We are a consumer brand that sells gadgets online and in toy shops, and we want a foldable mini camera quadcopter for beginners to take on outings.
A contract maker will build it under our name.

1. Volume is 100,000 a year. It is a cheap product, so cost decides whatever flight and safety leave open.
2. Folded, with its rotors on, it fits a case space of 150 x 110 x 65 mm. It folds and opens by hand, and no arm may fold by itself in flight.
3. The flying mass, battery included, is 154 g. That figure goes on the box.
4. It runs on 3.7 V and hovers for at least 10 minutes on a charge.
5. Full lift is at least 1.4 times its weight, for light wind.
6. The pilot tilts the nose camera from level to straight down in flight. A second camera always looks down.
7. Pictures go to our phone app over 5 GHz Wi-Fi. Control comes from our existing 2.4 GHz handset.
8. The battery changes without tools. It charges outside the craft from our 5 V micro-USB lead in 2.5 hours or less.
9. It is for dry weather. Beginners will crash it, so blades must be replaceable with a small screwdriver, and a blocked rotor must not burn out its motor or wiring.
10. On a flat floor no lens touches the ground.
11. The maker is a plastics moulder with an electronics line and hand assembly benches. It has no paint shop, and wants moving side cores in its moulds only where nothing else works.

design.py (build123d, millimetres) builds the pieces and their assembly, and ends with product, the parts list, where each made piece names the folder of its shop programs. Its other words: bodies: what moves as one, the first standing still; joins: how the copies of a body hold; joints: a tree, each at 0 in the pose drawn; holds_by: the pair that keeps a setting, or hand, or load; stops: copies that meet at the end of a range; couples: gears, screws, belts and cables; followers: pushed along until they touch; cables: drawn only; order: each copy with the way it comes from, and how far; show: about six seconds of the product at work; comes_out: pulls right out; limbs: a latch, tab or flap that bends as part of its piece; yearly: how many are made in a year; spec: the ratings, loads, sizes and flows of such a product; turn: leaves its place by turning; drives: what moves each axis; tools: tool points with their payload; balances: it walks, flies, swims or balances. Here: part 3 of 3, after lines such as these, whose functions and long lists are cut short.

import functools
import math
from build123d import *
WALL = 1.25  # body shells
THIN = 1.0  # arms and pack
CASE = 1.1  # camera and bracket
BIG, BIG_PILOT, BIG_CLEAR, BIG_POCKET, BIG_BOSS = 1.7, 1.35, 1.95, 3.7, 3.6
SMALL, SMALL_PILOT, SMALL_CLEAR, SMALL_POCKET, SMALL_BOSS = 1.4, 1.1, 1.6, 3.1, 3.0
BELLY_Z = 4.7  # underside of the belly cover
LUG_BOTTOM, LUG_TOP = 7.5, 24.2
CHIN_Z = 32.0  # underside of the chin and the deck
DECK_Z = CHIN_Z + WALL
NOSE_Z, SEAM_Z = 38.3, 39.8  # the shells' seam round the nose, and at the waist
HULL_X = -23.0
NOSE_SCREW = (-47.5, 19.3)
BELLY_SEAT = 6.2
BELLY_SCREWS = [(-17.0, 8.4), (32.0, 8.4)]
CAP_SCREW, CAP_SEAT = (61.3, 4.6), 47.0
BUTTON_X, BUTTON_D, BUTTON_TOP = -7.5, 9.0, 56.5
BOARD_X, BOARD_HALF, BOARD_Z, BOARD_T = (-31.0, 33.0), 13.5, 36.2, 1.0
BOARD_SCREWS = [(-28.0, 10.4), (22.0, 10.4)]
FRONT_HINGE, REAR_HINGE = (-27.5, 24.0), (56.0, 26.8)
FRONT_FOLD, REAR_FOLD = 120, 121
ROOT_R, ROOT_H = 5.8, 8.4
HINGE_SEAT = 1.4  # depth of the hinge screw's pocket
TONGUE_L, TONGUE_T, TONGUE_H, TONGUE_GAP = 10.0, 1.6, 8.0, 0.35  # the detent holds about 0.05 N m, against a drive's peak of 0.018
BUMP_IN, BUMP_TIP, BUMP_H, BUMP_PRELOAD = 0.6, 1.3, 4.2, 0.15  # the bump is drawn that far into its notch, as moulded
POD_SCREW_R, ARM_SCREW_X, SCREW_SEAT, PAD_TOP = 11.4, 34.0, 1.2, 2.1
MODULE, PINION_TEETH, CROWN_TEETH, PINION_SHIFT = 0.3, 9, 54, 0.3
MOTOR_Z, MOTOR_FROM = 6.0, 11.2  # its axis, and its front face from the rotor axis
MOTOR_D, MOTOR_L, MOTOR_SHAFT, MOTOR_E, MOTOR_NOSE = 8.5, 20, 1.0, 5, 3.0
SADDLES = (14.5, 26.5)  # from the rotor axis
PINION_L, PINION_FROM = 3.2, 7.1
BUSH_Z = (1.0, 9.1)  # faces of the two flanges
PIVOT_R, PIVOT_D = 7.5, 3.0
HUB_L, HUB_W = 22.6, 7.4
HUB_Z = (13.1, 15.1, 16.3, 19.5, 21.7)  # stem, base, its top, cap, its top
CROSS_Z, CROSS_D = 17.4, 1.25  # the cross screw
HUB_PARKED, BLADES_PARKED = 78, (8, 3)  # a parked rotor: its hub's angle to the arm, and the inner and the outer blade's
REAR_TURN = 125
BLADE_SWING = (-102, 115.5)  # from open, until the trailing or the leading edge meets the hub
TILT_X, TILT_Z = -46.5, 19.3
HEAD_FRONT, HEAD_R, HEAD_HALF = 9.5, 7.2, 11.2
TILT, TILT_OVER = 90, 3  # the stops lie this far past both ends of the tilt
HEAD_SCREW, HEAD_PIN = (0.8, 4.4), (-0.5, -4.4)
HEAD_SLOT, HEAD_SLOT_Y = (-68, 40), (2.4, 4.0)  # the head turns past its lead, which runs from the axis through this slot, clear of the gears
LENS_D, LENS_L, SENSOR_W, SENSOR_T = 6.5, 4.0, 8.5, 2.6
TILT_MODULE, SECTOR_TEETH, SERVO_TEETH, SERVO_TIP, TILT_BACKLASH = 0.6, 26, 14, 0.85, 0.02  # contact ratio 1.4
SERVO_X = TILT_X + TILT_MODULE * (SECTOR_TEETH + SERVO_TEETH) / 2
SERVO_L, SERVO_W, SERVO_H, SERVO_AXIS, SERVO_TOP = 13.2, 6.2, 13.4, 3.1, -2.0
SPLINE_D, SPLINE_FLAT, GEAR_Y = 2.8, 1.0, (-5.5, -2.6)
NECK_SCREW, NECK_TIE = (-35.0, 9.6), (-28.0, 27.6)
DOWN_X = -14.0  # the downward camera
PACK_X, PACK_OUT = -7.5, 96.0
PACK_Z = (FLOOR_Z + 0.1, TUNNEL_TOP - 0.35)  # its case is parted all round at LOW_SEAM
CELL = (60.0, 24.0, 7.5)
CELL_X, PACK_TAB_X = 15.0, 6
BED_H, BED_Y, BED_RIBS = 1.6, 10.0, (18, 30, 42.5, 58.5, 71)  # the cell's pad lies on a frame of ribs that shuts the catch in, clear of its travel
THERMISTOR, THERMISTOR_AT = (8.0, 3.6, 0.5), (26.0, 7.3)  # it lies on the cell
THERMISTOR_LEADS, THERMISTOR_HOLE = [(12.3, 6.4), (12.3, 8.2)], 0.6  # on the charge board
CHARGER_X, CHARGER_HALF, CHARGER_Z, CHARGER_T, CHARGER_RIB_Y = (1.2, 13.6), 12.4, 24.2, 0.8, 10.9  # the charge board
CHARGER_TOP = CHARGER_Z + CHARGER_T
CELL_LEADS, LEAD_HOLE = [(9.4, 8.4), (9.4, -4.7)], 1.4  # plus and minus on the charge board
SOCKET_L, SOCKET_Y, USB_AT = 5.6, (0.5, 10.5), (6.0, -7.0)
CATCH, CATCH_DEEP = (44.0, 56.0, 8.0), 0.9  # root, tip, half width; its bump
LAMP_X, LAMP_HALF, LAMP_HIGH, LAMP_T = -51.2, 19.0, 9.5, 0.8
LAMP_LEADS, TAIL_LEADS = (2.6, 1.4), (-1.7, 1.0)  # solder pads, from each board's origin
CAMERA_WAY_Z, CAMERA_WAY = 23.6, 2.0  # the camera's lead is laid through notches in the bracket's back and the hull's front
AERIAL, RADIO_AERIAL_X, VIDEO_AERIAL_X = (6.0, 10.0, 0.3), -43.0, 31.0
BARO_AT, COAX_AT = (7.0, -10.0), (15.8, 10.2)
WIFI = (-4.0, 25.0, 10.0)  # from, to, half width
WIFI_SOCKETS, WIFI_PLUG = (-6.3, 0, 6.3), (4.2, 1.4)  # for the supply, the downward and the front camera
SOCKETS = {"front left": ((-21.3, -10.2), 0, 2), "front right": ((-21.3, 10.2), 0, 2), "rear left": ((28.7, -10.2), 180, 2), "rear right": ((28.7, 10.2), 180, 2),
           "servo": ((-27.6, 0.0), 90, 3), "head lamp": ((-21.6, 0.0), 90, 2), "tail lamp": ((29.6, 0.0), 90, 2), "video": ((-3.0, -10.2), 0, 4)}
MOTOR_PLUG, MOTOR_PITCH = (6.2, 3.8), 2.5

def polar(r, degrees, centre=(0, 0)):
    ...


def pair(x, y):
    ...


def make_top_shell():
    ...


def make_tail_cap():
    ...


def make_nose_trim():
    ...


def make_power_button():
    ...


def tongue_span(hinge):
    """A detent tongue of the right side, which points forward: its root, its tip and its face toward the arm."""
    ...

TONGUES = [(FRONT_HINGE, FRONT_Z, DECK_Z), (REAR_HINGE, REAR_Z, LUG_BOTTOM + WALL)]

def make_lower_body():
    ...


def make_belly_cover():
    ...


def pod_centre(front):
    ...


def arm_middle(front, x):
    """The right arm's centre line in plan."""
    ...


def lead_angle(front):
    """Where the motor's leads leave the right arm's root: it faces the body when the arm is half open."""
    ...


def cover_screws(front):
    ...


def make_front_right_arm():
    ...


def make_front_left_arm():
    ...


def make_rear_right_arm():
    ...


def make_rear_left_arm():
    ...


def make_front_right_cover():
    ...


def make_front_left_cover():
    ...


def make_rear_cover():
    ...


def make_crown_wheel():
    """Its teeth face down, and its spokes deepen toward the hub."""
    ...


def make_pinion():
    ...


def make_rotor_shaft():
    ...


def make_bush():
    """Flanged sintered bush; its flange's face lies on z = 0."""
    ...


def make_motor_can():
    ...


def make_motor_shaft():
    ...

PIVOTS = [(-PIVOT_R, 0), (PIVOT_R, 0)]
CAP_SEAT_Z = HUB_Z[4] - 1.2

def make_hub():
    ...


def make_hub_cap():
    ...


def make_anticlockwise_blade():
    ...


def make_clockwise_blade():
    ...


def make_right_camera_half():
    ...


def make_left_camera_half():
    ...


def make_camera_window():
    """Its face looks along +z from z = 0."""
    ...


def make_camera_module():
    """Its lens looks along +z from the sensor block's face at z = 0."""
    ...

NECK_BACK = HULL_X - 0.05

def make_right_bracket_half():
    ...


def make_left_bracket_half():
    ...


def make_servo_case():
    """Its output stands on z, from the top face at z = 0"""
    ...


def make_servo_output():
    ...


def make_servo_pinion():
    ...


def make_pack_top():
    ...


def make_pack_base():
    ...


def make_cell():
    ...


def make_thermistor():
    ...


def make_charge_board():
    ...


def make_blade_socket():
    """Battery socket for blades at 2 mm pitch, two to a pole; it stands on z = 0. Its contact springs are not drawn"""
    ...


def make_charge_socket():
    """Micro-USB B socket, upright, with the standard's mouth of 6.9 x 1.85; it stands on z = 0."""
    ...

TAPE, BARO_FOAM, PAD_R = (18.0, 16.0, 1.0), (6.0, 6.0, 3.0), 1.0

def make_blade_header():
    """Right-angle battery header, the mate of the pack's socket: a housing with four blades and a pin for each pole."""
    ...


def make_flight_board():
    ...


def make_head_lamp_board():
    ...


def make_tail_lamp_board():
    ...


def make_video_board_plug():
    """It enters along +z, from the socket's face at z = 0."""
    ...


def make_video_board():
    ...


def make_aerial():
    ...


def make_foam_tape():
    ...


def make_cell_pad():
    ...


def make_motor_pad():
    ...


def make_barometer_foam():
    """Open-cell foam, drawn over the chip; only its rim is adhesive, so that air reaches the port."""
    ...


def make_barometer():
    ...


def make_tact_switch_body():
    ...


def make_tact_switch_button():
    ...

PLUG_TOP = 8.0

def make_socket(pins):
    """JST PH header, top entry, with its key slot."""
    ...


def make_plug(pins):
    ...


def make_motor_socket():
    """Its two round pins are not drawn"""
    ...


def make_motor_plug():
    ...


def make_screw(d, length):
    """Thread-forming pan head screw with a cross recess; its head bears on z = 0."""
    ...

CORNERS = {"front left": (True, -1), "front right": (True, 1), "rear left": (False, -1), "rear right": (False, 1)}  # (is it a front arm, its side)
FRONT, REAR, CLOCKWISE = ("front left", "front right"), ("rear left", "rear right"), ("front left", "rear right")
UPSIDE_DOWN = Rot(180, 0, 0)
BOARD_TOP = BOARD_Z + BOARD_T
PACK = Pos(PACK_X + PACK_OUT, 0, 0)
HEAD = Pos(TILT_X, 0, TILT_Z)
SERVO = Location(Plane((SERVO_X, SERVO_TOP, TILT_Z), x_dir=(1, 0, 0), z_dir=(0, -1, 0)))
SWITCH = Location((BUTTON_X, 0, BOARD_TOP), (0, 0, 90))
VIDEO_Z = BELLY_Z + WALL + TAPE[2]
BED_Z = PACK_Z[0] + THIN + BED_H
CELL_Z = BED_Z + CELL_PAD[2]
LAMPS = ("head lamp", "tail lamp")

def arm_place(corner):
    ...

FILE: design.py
def pod_place(corner):
    front, side = CORNERS[corner]
    x, y = pod_centre(front)
    return arm_place(corner) * Pos(x, side * y)


def motor_place(corner):
    return pod_place(corner) * Location((-MOTOR_FROM, 0, MOTOR_Z), (0, 90, 0))


def parked(corner):
    """The hub's turn on its arm and the swing of its two blades, when they lie along the arm."""
    front, side = CORNERS[corner]
    out = side if front else -side  # the way out from the body, in the arm's y
    hub = 180 + out * HUB_PARKED
    return hub, (-out * (HUB_PARKED + BLADES_PARKED[0]), out * (180 - HUB_PARKED - BLADES_PARKED[1]))


def hub_place(corner):
    front, side = CORNERS[corner]
    return pod_place(corner) * Rot(0, 0, parked(corner)[0] + (0 if front else side * REAR_TURN))


def blade_place(corner, k):
    swing = 0 if CORNERS[corner][0] else parked(corner)[1][k]
    return hub_place(corner) * Rot(0, 0, 180 * k) * Location((PIVOT_R, 0, (HUB_Z[2] + HUB_Z[3]) / 2), (0, 0, swing))


def socket_place(name):
    (x, y), turn, _ = SOCKETS[name]
    return Location((x, y, BOARD_TOP), (0, 0, turn))


def spot(place, *point):
    return [round(v, 3) for v in (place * Pos(*point)).position]


def heading(place, *way):
    return [round(v, 5) for v in (place * Pos(*way)).position - place.position]


if __name__ == "__main__":
    rear_cover, crown_wheel, pinion, rotor_shaft, bush = make_rear_cover(), make_crown_wheel(), make_pinion(), make_rotor_shaft(), make_bush()
    motor_can, motor_shaft, hub, hub_cap = make_motor_can(), make_motor_shaft(), make_hub(), make_hub_cap()
    clockwise, anticlockwise = make_clockwise_blade(), make_anticlockwise_blade()
    camera_module, socket_2, plug_2 = make_camera_module(), make_socket(2), make_plug(2)
    motor_socket, motor_plug, video_board_plug = make_motor_socket(), make_motor_plug(), make_video_board_plug()
    aerial, motor_pad = make_aerial(), make_motor_pad()
    screw_4, screw_5, screw_big_5, screw_big_12, cross_screw = make_screw(SMALL, 4), make_screw(SMALL, 5), make_screw(BIG, 5), make_screw(BIG, 12), make_screw(1.2, 6)
    assembly = Compound(children=[
        Location() * make_lower_body(),  # Lower body-1
        Location() * make_top_shell(),  # Top shell-1
        Location() * make_belly_cover(),  # Belly cover-1
        Location() * make_tail_cap(),  # Tail cap-1
        Location() * make_nose_trim(),  # Nose trim-1
        Pos(BUTTON_X, 0, 0) * make_power_button(),  # Power button-1
        arm_place("front left") * make_front_left_arm(),  # Front left arm-1
        arm_place("front right") * make_front_right_arm(),  # Front right arm-1
        arm_place("rear left") * make_rear_left_arm(),  # Rear left arm-1
        arm_place("rear right") * make_rear_right_arm(),  # Rear right arm-1
        arm_place("front left") * make_front_left_cover(),  # Front left cover-1
        arm_place("front right") * make_front_right_cover(),  # Front right cover-1
        *[arm_place(c) * rear_cover for c in REAR],  # Rear cover
        *[arm_place(c) * Pos(x, side * y, SCREW_SEAT) * UPSIDE_DOWN * screw_5 for c, (front, side) in CORNERS.items() for x, y in cover_screws(front)],  # Cover screw
        *[Pos(*at, CHIN_Z + HINGE_SEAT) * UPSIDE_DOWN * screw_big_12 for at in pair(*FRONT_HINGE)],  # Front hinge screw
        *[Pos(*at, LUG_BOTTOM + HINGE_SEAT) * UPSIDE_DOWN * screw_big_12 for at in pair(*REAR_HINGE)],  # Rear hinge screw
        *[motor_place(c) * motor_can for c in CORNERS],  # Motor
        *[motor_place(c) * motor_shaft for c in CORNERS],  # Motor shaft
        *[pod_place(c) * Pos(-sum(SADDLES) / 2, 0, THIN) * motor_pad for c in CORNERS],  # Motor pad
        *[motor_place(c) * Pos(0, 0, MOTOR_FROM - PINION_FROM - PINION_L) * pinion for c in CORNERS],  # Pinion
        *[pod_place(c) * crown_wheel for c in CORNERS],  # Crown wheel
        *[hub_place(c) * rotor_shaft for c in CORNERS],  # Rotor shaft
        *[pod_place(c) * place * bush for c in CORNERS for place in (Pos(0, 0, BUSH_Z[0]), Pos(0, 0, BUSH_Z[1]) * UPSIDE_DOWN)],  # Bush
        *[hub_place(c) * hub for c in CORNERS],  # Hub
        *[hub_place(c) * hub_cap for c in CORNERS],  # Hub cap
        *[hub_place(c) * Location((0, 1.1 - HUB_W / 2, CROSS_Z), (90, 0, 0)) * cross_screw for c in CORNERS],  # Cross screw
        *[hub_place(c) * Pos(*at, CAP_SEAT_Z) * screw_5 for c in CORNERS for at in PIVOTS],  # Blade screw
        *[blade_place(c, k) * clockwise for c in CORNERS if c in CLOCKWISE for k in (0, 1)],  # Clockwise blade

        *[blade_place(c, k) * anticlockwise for c in CORNERS if c not in CLOCKWISE for k in (0, 1)],  # Anticlockwise blade
        HEAD * make_left_camera_half(),  # Left camera half-1
        HEAD * make_right_camera_half(),  # Right camera half-1
        HEAD * Location((-HEAD_FRONT, 0, 0), (0, -90, 0)) * make_camera_window(),  # Camera window-1
        HEAD * Location((LENS_L - HEAD_FRONT + 0.2, 0, 0), (0, -90, 0)) * camera_module,  # Camera module-1
        Pos(DOWN_X, 0, BELLY_Z + WALL) * UPSIDE_DOWN * camera_module,  # Camera module-2
        HEAD * Location((HEAD_SCREW[0], CASE, HEAD_SCREW[1]), (-90, 0, 0)) * screw_5,  # Camera screw-1
        Location((NECK_TIE[0], CASE, NECK_TIE[1]), (-90, 0, 0)) * screw_5,  # Camera screw-2
        *[Pos(*at, DECK_Z) * screw_5 for at in pair(*NECK_SCREW)],  # Bracket screw
        Location() * make_left_bracket_half(),  # Left bracket half-1
        Location() * make_right_bracket_half(),  # Right bracket half-1
        SERVO * make_servo_case(),  # Servo-1
        SERVO * make_servo_output(),  # Servo output-1
        SERVO * Pos(0, 0, SERVO_TOP - GEAR_Y[1]) * make_servo_pinion(),  # Servo pinion-1
        Pos(0, 0, BOARD_Z) * make_flight_board(),  # Flight board-1
        *[Pos(*at, BOARD_TOP) * screw_4 for screw in BOARD_SCREWS for at in pair(*screw)],  # Board screw
        Location() * make_blade_header(),  # Blade header-1
        SWITCH * make_tact_switch_body(),  # Switch-1
        SWITCH * make_tact_switch_button(),  # Switch plunger-1
        Pos(*BARO_AT, BOARD_TOP) * make_barometer(),  # Barometer-1
        Pos(*BARO_AT, BOARD_TOP) * make_barometer_foam(),  # Barometer foam-1
        *[socket_place(c) * motor_socket for c in CORNERS],  # Motor socket
        *[socket_place(c) * motor_plug for c in CORNERS],  # Motor plug
        *[socket_place(name) * socket_2 for name in LAMPS],  # Two-pin socket
        *[socket_place(name) * plug_2 for name in LAMPS],  # Two-pin plug
        socket_place("servo") * make_socket(3),  # Servo socket-1
        socket_place("servo") * make_plug(3),  # Servo plug-1
        socket_place("video") * make_socket(4),  # Video socket-1
        socket_place("video") * make_plug(4),  # Video plug-1
        Location((LAMP_X, 0, DECK_Z), (0, -90, 0)) * make_head_lamp_board(),  # Head lamp board-1
        Pos(CAP_SCREW[0], 0, CAP_SEAT - WALL) * UPSIDE_DOWN * make_tail_lamp_board(),  # Tail lamp board-1
        *[Pos(*at, CAP_SEAT - WALL - LAMP_T) * UPSIDE_DOWN * screw_5 for at in pair(*CAP_SCREW)],  # Tail screw
        Pos(0, 0, VIDEO_Z) * make_video_board(),  # Video board-1
        *[Location(Plane((WIFI[0] + 0.5, y, VIDEO_Z + 2), x_dir=(0, 1, 0), z_dir=(1, 0, 0))) * video_board_plug for y in WIFI_SOCKETS],  # Video board plug
        Pos(RADIO_AERIAL_X, 0, DECK_Z) * aerial,  # Aerial-1
        Pos(VIDEO_AERIAL_X, 0, BELLY_Z + WALL) * aerial,  # Aerial-2
        Pos(WIFI[0] + 1 + TAPE[0] / 2, 0, BELLY_Z + WALL) * make_foam_tape(),  # Foam tape-1
        *[Pos(*at, NOSE_Z - WALL) * UPSIDE_DOWN * screw_big_5 for at in pair(*NOSE_SCREW)],  # Nose screw
        *[Pos(*at, BELLY_SEAT) * UPSIDE_DOWN * screw_big_5 for screw in BELLY_SCREWS for at in pair(*screw)],  # Belly screw
        PACK * make_pack_base(),  # Pack base-1
        PACK * make_pack_top(),  # Pack top-1
        PACK * Pos(CELL_X, 0, CELL_Z) * make_cell(),  # Cell-1
        PACK * Pos((BED_RIBS[0] + BED_RIBS[-1]) / 2, 0, BED_Z) * make_cell_pad(),  # Cell pad-1
        PACK * Pos(*THERMISTOR_AT, CELL_Z + CELL[2]) * make_thermistor(),  # Thermistor-1
        PACK * Pos(0, 0, CHARGER_Z) * make_charge_board(),  # Charge board-1
        PACK * Pos(0, 0, CHARGER_TOP) * make_blade_socket(),  # Blade socket-1
        PACK * Pos(*USB_AT, CHARGER_TOP) * make_charge_socket(),  # Charge socket-1
    ])


# ---------------------------------------------------------------- the product

WHITE, BLACK = "#e9e9e9 plastic", "#1c1c1e plastic"
MOTOR = "coreless motor 8.5 x 20, shaft 1, 3.7 V, 46000 rpm"
SERVO_UNIT = "sub-micro servo 2 g, plastic gears, 3.7 V, 180 deg, 0.012 N m"
SWITCH_UNIT = "tactile switch 6 x 6 x 9.5, surface mount, 1.6 N"
RATIO = CROWN_TEETH / PINION_TEETH
# At 168 g, for which the drives are sized, a rotor hovers with 0.41 N at 4,700 rpm and 4.2 mN m, on 1.1 A. On 3.7 V a motor of 0.5 ohm takes it to 5,950 rpm, 6.9 mN m and 0.66 N, on 1.8 A.
FULL_THRUST = 0.7  # N a rotor, on a fresh cell


def made(name, material, finish, **more):
    return {name: {"folder": name.lower().replace(" ", "_"), "material": material, "finish": finish, **more}}


def bought(name, what, material, finish, grams, **more):
    return {name: {"bought": what, "material": material, "finish": finish, "grams": grams, **more}}


def copies(name, first, count=1):
    return [f"{name}-{first + k}" for k in range(count)]


def corner_copies(corner):
    """The copies of one arm, by name."""
    k, front = list(CORNERS).index(corner), CORNERS[corner][0]
    hand = [c for c in CORNERS if (c in CLOCKWISE) == (corner in CLOCKWISE)].index(corner)
    return {"arm": f"{corner.capitalize()} arm-1", "cover": f"{corner.capitalize()} cover-1" if front else f"Rear cover-{k - 1}", "screws": copies("Cover screw", 3 * k + 1, 3),
            "bushes": copies("Bush", 2 * k + 1, 2), "blade screws": copies("Blade screw", 2 * k + 1, 2), "blades": copies("Clockwise blade" if corner in CLOCKWISE else "Anticlockwise blade", 2 * hand + 1, 2),
            **{name: f"{name}-{k + 1}" for name in ("Motor", "Motor shaft", "Motor pad", "Pinion", "Crown wheel", "Rotor shaft", "Hub", "Hub cap", "Cross screw")}}


def unfolded(corner):
    front, side = CORNERS[corner]
    return -side * (FRONT_FOLD if front else REAR_FOLD)


def blades_moved(corner):
    return {f"{corner} blade {k + 1}": parked(corner)[1][k] * (1 if CORNERS[corner][0] else -1) for k in (0, 1)}


def lead(d, colour, *points):
    """A cable through points (body, place); at each it runs from the point before toward the one after."""
    places = [Vector(at) for _, at in points]
    runs = [(b - a).normalized() for a, b in zip(places, places[1:])]
    ways = [(before + after).normalized() for before, after in zip([runs[0], *runs], [*runs, runs[-1]])]
    return {"d": d, "finish": f"{colour} plastic", "through": [[body, [round(v, 2) for v in at], [round(v, 3) for v in way]] for (body, at), way in zip(points, ways)]}


def on(body, *points):
    return [(body, point) for point in points]


def into_plug(name, offset, came_from, bend=3.0):
    """A quarter turn down into a plug, for a lead that comes from that heading."""
    x, y, z = spot(socket_place(name), offset, 0, PLUG_TOP)
    return on("frame", *((*polar(bend - back, came_from, (x, y)), z + up) for back, up in (polar(bend, angle) for angle in (90, 45, 0))))


def motor_lead(corner, k):
    """One of a motor's two leads: along the arm, round the pivot, up through the root and on to its plug."""
    (front, side), apart = CORNERS[corner], 2 * k - 1
    x, y = pod_centre(front)
    rear, slot = x - MOTOR_FROM - MOTOR_L, lead_angle(front)
    way, z = math.copysign(1, slot), 0.5 * apart
    inside = [(rear + 0.4, y + 1.7 * apart, MOTOR_Z), (rear - 1.5, y + 1.7 * apart, MOTOR_Z),
              *((u, arm_middle(front, u) + v, w) for u, v, w in ((45, 2.4 * apart, 4.2), (ARM_SCREW_X, 2.9 * apart, 3.6), (22, 1.2 * apart + way, 3.4 + z), (8, 2.4 * way, 3.1 + z))),
              *((*polar(3.85, angle), w) for angle, w in ((50 * way, 3 + z), (75 * way, 3 + z), (100 * way, 3.2 + z), (slot - way * (22 + 6 * apart), 4.4 + z), (slot - way * 8 * apart, 6.8), (slot - way * 9 * apart, ROOT_H + 0.7)))]
    outside = ([(FRONT_HINGE[0] + 0.7 * apart, 18.4, 47.2 + 0.6 * z), (-25.4 + 1.1 * apart, 15.2 + z, 48.2)] if front else  # midway between the slot's two ends of swing
               [(55, 19, 21.4 + z), (51, 16.5, 21.6 + z), (44, 16.3, 25 + z), (38.5 + z, 16.2, 31.5), (35.5, 14.8 + 1.2 * z, 40), (33.6 - apart, 13.6 + z, 45.8)])
    # A rotor turns as its motor does, seen on the shaft. The first lead is plus, and goes to pin 1.
    colours, pin = ("red", "blue") if corner in CLOCKWISE else ("white", "black"), apart * MOTOR_PITCH / 2
    cable = lead(0.9, colours[k], *on(f"{corner} arm", *(spot(arm_place(corner), u, side * v, w) for u, v, w in inside)), *on("frame", *((u, side * v, w) for u, v, w in outside)), *into_plug(corner, pin, side * (105 if front else 60)))
    cable["through"][len(inside) - 1][2] = [0, 0, 1]  # it leaves the slot upright, and so clears the pivot's pin at both ends of the swing
    return cable


def into_video_board(k):
    return on("frame", *((WIFI[0] - back, WIFI_SOCKETS[k], VIDEO_Z + 2) for back in (2.2, 0.7)))


def camera_lead():
    """It bends at the tilt axis, so its length stays the same. Its coil in the hull lets the belly cover be lifted off with the plug in."""
    y, (x, z) = sum(HEAD_SLOT_Y) / 2, polar(HEAD_R, HEAD_SLOT[1] - 8, (TILT_X, TILT_Z))
    coil = [(*polar(3.3, 270 + 90 * k, (-14.8, 2)), 22.4 - 1.8 * k) for k in range(6)]
    return lead(1.0, "black", *on("camera", (TILT_X - 2.7, 1.2, TILT_Z), (TILT_X, y - 0.5, TILT_Z)),
                *on("frame", (TILT_X + (x - TILT_X) * 0.6, y, TILT_Z + (z - TILT_Z) * 0.6), (x, y, z), (-37, y, CAMERA_WAY_Z + 0.3), (-32, y - 0.5, CAMERA_WAY_Z), (NECK_BACK - 2, 0, CAMERA_WAY_Z), (HULL_X + 2.5, 0, CAMERA_WAY_Z), *coil, (-10.4, 5.8, 10.4)),
                *into_video_board(2))


def tail_lamp_lead(colour, y):
    """Its coil over the pack lets the top shell be laid behind the body with the plug in."""
    coil = [(*polar(6.5, 90 + 90 * k, (44, 0)), 40.5 + 1.4 * k + y / 2) for k in range(5)]
    return lead(0.7, colour, *on("frame", (CAP_SCREW[0] + TAIL_LEADS[0], -y * TAIL_LEADS[1], CAP_SEAT - WALL - LAMP_T), (CAP_SCREW[0] - 2, -y * TAIL_LEADS[1], 43.4), (55.5, 1 - y, 41), *coil), *into_plug("tail lamp", y, 0))


UP, DOWN, LEFT, RIGHT = ({"from": way} for way in ([0, 0, 1], [0, 0, -1], [0, -1, 0], [0, 1, 0]))
bodies, joins, joints, stops, couples, drives, limbs, followers, arm_groups = {"frame": ["Lower body-1"]}, [], [], [], [], [], [], [], []
for corner, (front, side) in CORNERS.items():
    c, arm, rotor, motor = corner_copies(corner), f"{corner} arm", f"{corner} rotor", f"{corner} motor"
    hinge, z, _ = TONGUES[not front]
    bodies |= {arm: [c["arm"], c["cover"], *c["screws"], *c["bushes"], c["Motor"], c["Motor pad"]], rotor: [c["Rotor shaft"], c["Crown wheel"], c["Hub"], c["Hub cap"], c["Cross screw"], *c["blade screws"]],
               motor: [c["Motor shaft"], c["Pinion"]], **{f"{corner} blade {k + 1}": [c["blades"][k]] for k in (0, 1)}}
    joins += [[c["bushes"][0], c["cover"], "press"], [c["bushes"][1], c["arm"], "press"], [c["Pinion"], c["Motor shaft"], "press"], [c["Crown wheel"], c["Rotor shaft"], "press"],
              [c["Motor pad"], c["cover"], "glue"]]
    flying = {} if front else {f"{corner} fold": unfolded(corner), **blades_moved(corner)}
    joints += [{"name": f"{corner} fold", "type": "hinge", "on": "frame", "moves": arm, "at": spot(arm_place(corner), 0, 0, ROOT_H / 2), "axis": [0, 0, 1], "range": sorted((0, unfolded(corner))),
                "holds_by": ["Lower body-1", c["arm"]], **({"after": blades_moved(corner)} if front else {})},
               {"name": rotor, "type": "hinge", "on": arm, "moves": rotor, "at": spot(pod_place(corner), 0, 0, MOTOR_Z), "axis": [0, 0, 1], **({"after": flying} if flying else {})},
               {"name": motor, "type": "hinge", "on": arm, "moves": motor, "at": spot(motor_place(corner), 0, 0, 0), "axis": heading(motor_place(corner), 0, 0, 1)}]
    for k, blade in enumerate(blades_moved(corner)):  # each blade swings freely, and the spin opens it
        ends = sorted((-end if corner in CLOCKWISE else end) + flying.get(blade, 0) for end in BLADE_SWING)
        joints.append({"name": blade, "type": "hinge", "on": rotor, "moves": blade, "at": spot(blade_place(corner, k), 0, 0, 0), "axis": [0, 0, 1], "range": ends, "holds_by": "load",
                       **({} if front else {"after": {name: value for name, value in flying.items() if name != blade}})})
        stops += [{"joint": blade, "at": end, "between": [c["blades"][k], c["Hub"]]} for end in ends]
    stops += [{"joint": f"{corner} fold", "at": 0, "between": [c["arm"], "Lower body-1"]}, {"joint": f"{corner} fold", "at": unfolded(corner), "between": [c["arm"], "Top shell-1" if front else "Lower body-1"]}]
    couples.append({"follows": motor, "drive": rotor, "ratio": RATIO, "between": [c["Pinion"], c["Crown wheel"]]})
    drives.append({"joint": rotor, "by": [c["Motor"], c["Motor shaft"]], "rated": 0.008, "peak": 0.018, "speed": 35700})
    root, tip, face = tongue_span(hinge)
    ys = sorted((side * (face - TONGUE_T - 0.3), side * (face + TONGUE_GAP + BUMP_IN + BUMP_PRELOAD + 0.1)))
    limbs.append({"name": f"{corner} detent", "of": "Lower body-1", "box": [[tip - 0.3, ys[0], z - 0.05], [root, ys[1], z + TONGUE_H + 0.2]], "at": [root, side * (face - TONGUE_T / 2), z + TONGUE_H / 2],
                  "axis": [0, 0, side], "range": [0, 5]})
    followers.append({"joint": f"{corner} detent", "between": [f"{corner} detent", c["arm"]], "toward": -1})
    arm_groups += [{"group": f"{corner} gear", "steps": [{"put": [c["Rotor shaft"]]}, {"put": [c["Crown wheel"]], **DOWN, "travel": 14}]},
                   {"group": f"{corner} motor", "steps": [{"put": [c["Motor"], c["Motor shaft"]]}, {"put": [c["Pinion"]], "from": heading(motor_place(corner), 0, 0, 1), "travel": 8}]},
                   {"group": f"{corner} cover", "steps": [{"put": [c["cover"]]}, {"put": [c["bushes"][0], c["Motor pad"]], **UP, "travel": 8}]},
                   {"group": arm, "steps": [{"put": [c["arm"]]}, {"put": [c["bushes"][1]], **DOWN, "travel": 15}, {"put": [f"@{corner} gear"], **DOWN, "travel": 25}, {"put": [f"@{corner} motor"], **DOWN, "travel": 18},
                                            {"put": [f"@{corner} cover"], **DOWN, "travel": 12}, {"put": c["screws"], **DOWN, "travel": 12}, {"put": [c["Hub"]], **UP, "travel": 12},
                                            {"put": [c["Cross screw"]], "from": heading(hub_place(corner), 0, -1, 0), "travel": 12}, {"put": [c["blades"][0]], **UP, "travel": 12}, {"put": [c["blades"][1]], **UP, "travel": 12},
                                            {"put": [c["Hub cap"]], **UP, "travel": 8}, {"put": c["blade screws"], **UP, "travel": 8}]}]

SOCKET_COPIES, PLUG_COPIES = ([*copies(f"Motor {what}", 1, 4), *copies(f"Two-pin {what}", 1, 2), f"Servo {what}-1", f"Video {what}-1"] for what in ("socket", "plug"))
VIDEO_BOARD_PLUGS = copies("Video board plug", 1, len(WIFI_SOCKETS))


def folded(corners):
    return {f"{corner} fold": unfolded(corner) for corner in corners}


def swung(corners):
    return {name: angle for corner in corners for name, angle in blades_moved(corner).items()}


def spin(turns):
    return {f"{corner} rotor": 360 * turns * (-1 if corner in CLOCKWISE else 1) for corner in CORNERS}


product = {
    "name": "Folding camera quadcopter",
    "yearly": 100000,
    "pieces": {
        **made("Lower body", "ABS", WHITE), **made("Top shell", "ABS", WHITE), **made("Belly cover", "ABS", WHITE), **made("Tail cap", "ABS", "#f1f1ef plastic"),  # natural ABS, through which the tail lamp glows
        **made("Nose trim", "PC", "#141416 plastic"),  # smoked, so that the head lamps shine through it
        **made("Power button", "ABS", WHITE),
        **{k: v for corner in CORNERS for k, v in made(f"{corner.capitalize()} arm", "ABS", WHITE).items()},
        **made("Front left cover", "ABS", WHITE), **made("Front right cover", "ABS", WHITE), **made("Rear cover", "ABS", WHITE),
        **made("Pinion", "PA6", "#d9d3c0 plastic"), **made("Crown wheel", "acetal (POM)", "#2a2a2c plastic"), **made("Rotor shaft", "bolt steel 23MnB4", "blackened steel"),
        **made("Hub", "ABS", BLACK), **made("Hub cap", "ABS", BLACK), **made("Clockwise blade", "PP", "#3b3b3e plastic"), **made("Anticlockwise blade", "PP", "#3b3b3e plastic"),
        **made("Left camera half", "ABS", WHITE), **made("Right camera half", "ABS", WHITE), **made("Camera window", "PC", "#141416 plastic"),
        **made("Left bracket half", "ABS", WHITE), **made("Right bracket half", "ABS", WHITE), **made("Servo pinion", "acetal (POM)", "#f4f1e6 plastic"),
        **made("Pack base", "ABS", "#dcdfdf plastic"), **made("Pack top", "ABS", "#dcdfdf plastic"),
        **made("Flight board", "FR4", "green"), **made("Head lamp board", "FR4", "green"), **made("Tail lamp board", "FR4", "green"), **made("Charge board", "FR4", "green"),
        **made("Foam tape", "foam", "black foam"), **made("Cell pad", "foam", "black foam"), **made("Motor pad", "foam", "black foam"), **made("Barometer foam", "foam", "black foam"),
        **bought("Motor", MOTOR, "steel, nickel plated", "nickel", 5.47), **bought("Motor shaft", MOTOR, "stainless steel", "steel", 0.18),
        **bought("Bush", "flanged sintered bush 2 x 4 x 2.5, flange 5 x 0.5", "sintered bronze", "bronze", 0.18),
        **bought("Servo", SERVO_UNIT, "pa6", "black plastic", 1.85), **bought("Servo output", SERVO_UNIT, "pom", "white plastic", 0.06),
        **bought("Camera module", "camera module 8.5 x 8.5, 120 deg lens, 3.3 V, with lead", "plastics and glass", "black plastic", 0.6),
        **bought("Video board", "5 GHz Wi-Fi video board for two cameras, 3.7 V 1 W", "circuit board with shield can", "tin", 2.6),
        **bought("Switch", SWITCH_UNIT, "pa6", "black plastic", 0.25), **bought("Switch plunger", SWITCH_UNIT, "pom", "grey plastic", 0.088),
        **bought("Aerial", "self-adhesive foil aerial 6 x 10, 2.4 and 5 GHz, with coax lead", "copper on polyimide", "black plastic", 0.05),
        **bought("Barometer", "barometer chip BMP280", "ceramic and steel", "steel", 0.01),
        **{k: v for name, pins in (("Two-pin", 2), ("Servo", 3), ("Video", 4)) for what, sold in (("socket", "header"), ("plug", "crimp housing"))
           for k, v in bought(f"{name} {what}", f"JST PH {sold}, {pins} pins, 2 A", "pa66", "white plastic", 0.05 * pins).items()},
        **{k: v for what in ("socket", "plug") for k, v in bought(f"Motor {what}", f"keyed power {what}, BT2.0 type, two 1 mm pins, 9 A", "pa66 with brass contacts", "white plastic", 0.2).items()},
        **bought("Video board plug", "keyed micro plug, 0.8 mm pitch, 0.5 A", "pa66", "white plastic", 0.03),
        **bought("Cell", "lithium polymer pouch cell 752460, 3.7 V, 1100 mAh, 20 C", "foil pouch, lithium polymer", "silver foil", 21.3),
        **bought("Thermistor", "film NTC thermistor 100k, self-adhesive, with two leads", "polyimide", "#b9791f plastic", 0.03),
        **bought("Blade socket", "battery blade socket, 4 ways at 2 mm pitch, two to a pole, 14 A", "pa66 with brass contacts", "#23382c plastic", 0.35),
        **bought("Blade header", "battery blade header, right angle, 4 blades at 2 mm pitch, two to a pole, 14 A", "pa66 with brass contacts", "black plastic", 0.9),
        **bought("Charge socket", "micro-USB B socket, upright", "stainless steel", "steel", 0.2),
        "Board screw": {"bought": "TAPPING 1.4x4"}, **{name: {"bought": "TAPPING 1.4x5"} for name in ("Cover screw", "Blade screw", "Bracket screw", "Camera screw", "Tail screw")},
        **{name: {"bought": "TAPPING 1.7x5"} for name in ("Nose screw", "Belly screw")},
        **{name: {"bought": "TAPPING 1.7x12"} for name in ("Front hinge screw", "Rear hinge screw")}, "Cross screw": {"bought": "TAPPING 1.2x6"},
    },
    "bodies": {**bodies,
               "camera": ["Left camera half-1", "Right camera half-1", "Camera window-1", "Camera module-1", "Camera screw-1"], "servo": ["Servo output-1", "Servo pinion-1"],
               "button": ["Switch plunger-1", "Power button-1"], "pack": ["Pack base-1", "Pack top-1", "Cell-1", "Cell pad-1", "Thermistor-1", "Charge board-1", "Blade socket-1", "Charge socket-1"]},
    "joins": [*joins, ["Servo pinion-1", "Servo output-1", "press"],
              ["Power button-1", "Switch plunger-1", "press"],  # a light push fit; what keeps the button on is its flange under the shell
              ["Camera module-1", "Camera window-1", "glue"], ["Camera module-2", "Belly cover-1", "glue"],
              ["Foam tape-1", "Belly cover-1", "glue"], ["Video board-1", "Foam tape-1", "glue"], ["Barometer foam-1", "Flight board-1", "glue"],
              ["Aerial-1", "Lower body-1", "glue"], ["Aerial-2", "Belly cover-1", "glue"],
              *([copy, "Flight board-1", "solder"] for copy in (*SOCKET_COPIES, "Switch-1", "Barometer-1", "Blade header-1")),
              *([*two, "press"] for two in (*zip(PLUG_COPIES, SOCKET_COPIES), *((plug, "Video board-1") for plug in VIDEO_BOARD_PLUGS))),  # the plugs hold by their contacts and friction lock, and pull out by hand
              ["Blade socket-1", "Charge board-1", "solder"], ["Charge socket-1", "Charge board-1", "solder"],
              ["Pack top-1", "Pack base-1", "weld"],  # ultrasonic, located by three tabs; the rim's energy director is not drawn
              ["Cell pad-1", "Pack base-1", "glue"], ["Cell-1", "Cell pad-1", "glue"], ["Thermistor-1", "Cell-1", "glue"]],
    "joints": [*joints,
               {"name": "camera tilt", "type": "hinge", "on": "frame", "moves": "camera", "at": [TILT_X, 0, TILT_Z], "axis": [0, -1, 0], "range": [0, TILT]},
               {"name": "servo", "type": "hinge", "on": "frame", "moves": "servo", "at": [SERVO_X, SERVO_TOP, TILT_Z], "axis": [0, -1, 0]},
               {"name": "button", "type": "slide", "on": "frame", "moves": "button", "at": [BUTTON_X, 0, BOARD_TOP + 3], "axis": [0, 0, -1], "range": [0, 0.25], "holds_by": "hand"},  # the switch's own dome returns it
               {"name": "pack", "type": "slide", "on": "frame", "moves": "pack", "at": [30, 0, 21], "axis": [-1, 0, 0], "range": [0, PACK_OUT], "comes_out": True, "holds_by": ["Pack base-1", "Lower body-1"]}],
    "stops": [*stops, {"joint": "pack", "at": PACK_OUT, "between": ["Pack top-1", "Lower body-1"]}, {"joint": "button", "at": 0.25, "between": ["Switch plunger-1", "Switch-1"]}],
    "couples": [*couples, {"follows": "servo", "drive": "camera tilt", "ratio": -SECTOR_TEETH / SERVO_TEETH, "between": ["Servo pinion-1", "Left camera half-1"]}],
    "limbs": [*limbs, {"name": "pack catch", "of": "Pack base-1", "box": [[CATCH[0], -CATCH[2] - 0.3, PACK_Z[0] - CATCH_DEEP - 0.3], [CATCH[1] + 0.3, CATCH[2] + 0.3, PACK_Z[0] + THIN + 0.2]],
                       "at": spot(PACK, CATCH[0], 0, PACK_Z[0] + THIN / 2), "axis": [0, -1, 0], "range": [0, 4.7]}],
    "followers": [*followers, {"joint": "pack catch", "between": ["pack catch", "Lower body-1"], "toward": -1}],
    "drives": [*drives, {"joint": "camera tilt", "by": ["Servo-1", "Servo output-1"], "rated": 0.0065, "peak": 0.02, "speed": 250}],
    "tools": [{"on": "Camera module-1", "at": [TILT_X - HEAD_FRONT, 0, TILT_Z], "payload_kg": 0}],
    "balances": True,
    # Rails: VBAT, 3.7 V from the cell through the charge board's guard switches (trip at 17 A) and the blade header, 8 A at full thrust;
    # VAUX, 0.5 A from VBAT through the load switch Q6; +3V0 from the regulator U4, 0.1 A.
    # Motors: from VBAT through the plugs J1 to J4 (9 A), two AWG 26 leads in each arm, the low-side transistors Q1 to Q4 and a shunt each; 1.8 A at full thrust, 7.4 A if stalled.
    # The processor reads the shunts: it limits a motor to 4.6 A (the drive's peak) and all four to 9 A, and stops them when one stays over 3 A for 0.3 s, or over 2 A for 0.3 s on less than half the cell's voltage. They have no brakes or encoders.
    # Servo: VAUX, 0.2 A, and its pulse through J5. Lamps: VBAT, 30 mA, switched by Q5, through J6 and J7.
    # Video board: VAUX, 0.3 A, enable and serial data through J8; both cameras hang on it. Inertial sensor, barometer and radio are on the flight board.
    # The button latches +3V0 and VAUX on and off; with them off, all gates are pulled low, the motors stop and the pack gives only microamperes.
    # Charging: 5 V from the micro-USB socket through a step-down charger, 1 A; its thermistor lies on the cell.
    "cables": [*(motor_lead(corner, k) for corner in CORNERS for k in (0, 1)),
               *(lead(0.6, colour, *on("frame", (SERVO_X + 1.8, 0.7 * k, TILT_Z + SERVO_W / 2), (SERVO_X + 1.2, 0.7 * k, 33), (-38.5, k, 41), (-36.5, 1.4 * k, 47)), *into_plug("servo", 2 * k, 180, 2.6))
                 for colour, k in (("brown", -1), ("red", 0), ("orange", 1))),
               camera_lead(), lead(1.0, "black", *on("frame", (DOWN_X + SENSOR_W / 2, 0, VIDEO_Z + 1), (-8.2, 0, VIDEO_Z + 1.3)), *into_video_board(1)),
               lead(1.4, "grey", *into_video_board(0)[::-1], *on("frame", (-8.6, -8.2, 12), (-8.7, -9, 17.5), (-9, -5, 21.3), (-9.5, -1.2, 17.3), (-10.4, -5, 13.2), (-11, -9.5, 17), (-11.2, -10.4, 24),
                                                                 (-11.4, -11, 33), (-11.4, -11, 45)), *into_plug("video", 0, 185, 4.2)),
               *(lead(0.7, colour, *on("frame", (LAMP_X, y * LAMP_LEADS[1], DECK_Z + LAMP_LEADS[0]), (LAMP_X + 3, y * LAMP_LEADS[1], DECK_Z + LAMP_LEADS[0] + 0.2), (-40, 4.5 * y, 42), (-29, 5.5 * y, 47.6)), *into_plug("head lamp", y, 180 - 45 * y)) for colour, y in (("red", -1), ("black", 1))),
               tail_lamp_lead("red", -1), tail_lamp_lead("black", 1),
               lead(0.8, "grey", *on("frame", (WIFI[1] - 2.5, 0, VIDEO_Z + 2.2), (WIFI[1] - 0.5, 0, VIDEO_Z + 3.2), (WIFI[1] + 3, 0, VIDEO_Z + 2), (VIDEO_AERIAL_X, 0, BELLY_Z + WALL + AERIAL[2]))),
               lead(0.8, "grey", *on("frame", (*COAX_AT, BOARD_TOP), (COAX_AT[0] - 1.5, COAX_AT[1] - 0.5, BOARD_TOP + 3), (0, 6.6, 41.5), (-24, 6.2, 41.5), (-34, 6, 39), (RADIO_AERIAL_X, 3, DECK_Z + AERIAL[2]))),
               *(lead(1.6, colour, *on("pack", *(spot(PACK, u, y, z) for u, z in ((CELL_X, 18.6), (x + 3.4, 19.0), (x + 1.6, 20.2), (x + 0.4, 22.1), (x, CHARGER_Z))))) for colour, (x, y) in zip(("red", "black"), CELL_LEADS)),
               *(lead(0.4, "black", *on("pack", *(spot(PACK, u, y, z) for u, z in ((THERMISTOR_AT[0] - THERMISTOR[0] / 2, CELL_Z + CELL[2] + 0.3), (CELL_X, CHARGER_TOP + 3.2), (x + 0.7, CHARGER_TOP + 2.3), (x, CHARGER_TOP)))))
                 for x, y in THERMISTOR_LEADS)],
    # Every lead is fitted with its plug on. The rear arms are swung open while the front hinge screws are driven.
    "order": [*arm_groups,
              {"group": "lens", "steps": [{"put": ["Camera window-1"]}, {"put": ["Camera module-1"], "from": [1, 0, 0], "travel": 8}]},
              {"group": "head", "steps": [{"put": ["Left camera half-1"]}, {"put": ["@lens"], **RIGHT, "travel": 25}, {"put": ["Right camera half-1"], **RIGHT, "travel": 15}, {"put": ["Camera screw-1"], **RIGHT, "travel": 18}]},
              {"group": "servo", "steps": [{"put": ["Servo-1", "Servo output-1"]}, {"put": ["Servo pinion-1"], **LEFT, "travel": 6}]},
              {"group": "camera", "steps": [{"put": ["Right bracket half-1"]}, {"put": ["@servo"], **LEFT, "travel": 20}, {"put": ["@head"], **LEFT, "travel": 30}, {"put": ["Left bracket half-1"], **LEFT, "travel": 18},
                                            {"put": ["Camera screw-2"], **RIGHT, "travel": 20}]},
              {"group": "board", "steps": [{"put": ["Flight board-1"]}, {"put": ["Barometer-1", *SOCKET_COPIES], **UP, "travel": 10}, {"put": ["Switch-1", "Switch plunger-1"], **UP, "travel": 10},
                                           {"put": ["Blade header-1"], **DOWN, "travel": 6}, {"put": ["Barometer foam-1"], **UP, "travel": 10}, {"put": ["Power button-1"], **UP, "travel": 8}]},
              {"group": "top", "steps": [{"put": ["Top shell-1"]}, {"put": ["Tail cap-1"], **UP, "travel": 28}, {"put": ["Tail lamp board-1"], **DOWN, "travel": 35}, {"put": copies("Tail screw", 1, 2), **DOWN, "travel": 38}]},
              {"group": "belly", "steps": [{"put": ["Belly cover-1"]}, {"put": ["Camera module-2", "Foam tape-1", "Aerial-2"], **UP, "travel": 14}, {"put": ["Video board-1"], **UP, "travel": 12},
                                           {"put": VIDEO_BOARD_PLUGS, "path": [[-3.2, 0, 0], [0, 0, 10]]}]},
              {"group": "charger", "steps": [{"put": ["Charge board-1"]}, {"put": ["Blade socket-1", "Charge socket-1"], **UP, "travel": 8}]},
              {"group": "pack", "steps": [{"put": ["Pack base-1"]}, {"put": ["Cell pad-1"], **UP, "travel": 14}, {"put": ["Cell-1"], **UP, "travel": 14},
                                          {"put": ["@charger"], **UP, "travel": 10}, {"put": ["Thermistor-1"], **UP, "travel": 8}, {"put": ["Pack top-1"], **UP, "travel": 14}]},
              {"put": ["Lower body-1"]}, {"put": ["@camera"], **DOWN, "travel": 35}, {"put": [*copies("Bracket screw", 1, 2), "Aerial-1"], **UP, "travel": 18},
              {"put": ["@board"], **UP, "travel": 22}, {"put": copies("Board screw", 1, 4), **UP, "travel": 28},
              *({"put": [f"@{corner} arm"], "turn": {"at": spot(arm_place(corner), 0, 0, 0), "axis": [0, 0, 1], "angle": unfolded(corner)}, **UP, "travel": 48} for corner in REAR),
              {"put": ["@front left arm"], **UP, "travel": 48}, {"put": ["@front right arm"], **UP, "travel": 48},
              {"put": PLUG_COPIES, **UP, "travel": 22}, {"put": ["Head lamp board-1", "Nose trim-1"], **UP, "travel": 16}, {"put": ["@top"], **UP, "travel": 45},
              {"put": [*copies("Nose screw", 1, 2), *copies("Rear hinge screw", 1, 2)], **DOWN, "travel": 48}, {"put": copies("Front hinge screw", 1, 2), **DOWN, "travel": 48},
              {"put": ["@belly"], **DOWN, "travel": 16}, {"put": copies("Belly screw", 1, 4), **DOWN, "travel": 14}, {"put": ["@pack"], "from": [1, 0, 0], "travel": 20}],
    "show": [{"move": {"pack": PACK_OUT, **swung(FRONT)}, "seconds": 0.9}, {"move": folded(FRONT), "seconds": 0.8}, {"move": dict.fromkeys(folded(FRONT), 0), "seconds": 0.8},
             {"move": {**folded(REAR), **dict.fromkeys(swung(FRONT), 0)}, "seconds": 0.9}, {"move": {**swung(REAR), "button": 0.25}, "seconds": 0.5}, {"light": True, "move": {"button": 0}, "seconds": 0.2},
             {"move": {**spin(3), "camera tilt": TILT}, "seconds": 1.2, "steady": True}, {"move": {**spin(6), "camera tilt": 0}, "seconds": 1.2, "steady": True}],
    "spec": {"grams": 154, "volts": 3.7, "run_hours": 0.17,
             "loads": [*({"on": f"Hub-{k + 1}", "newtons": FULL_THRUST, "way": [0, 0, 1]} for k in range(4)), *({"joint": f"{corner} fold", "newtons": 5} for corner in CORNERS)]},
}
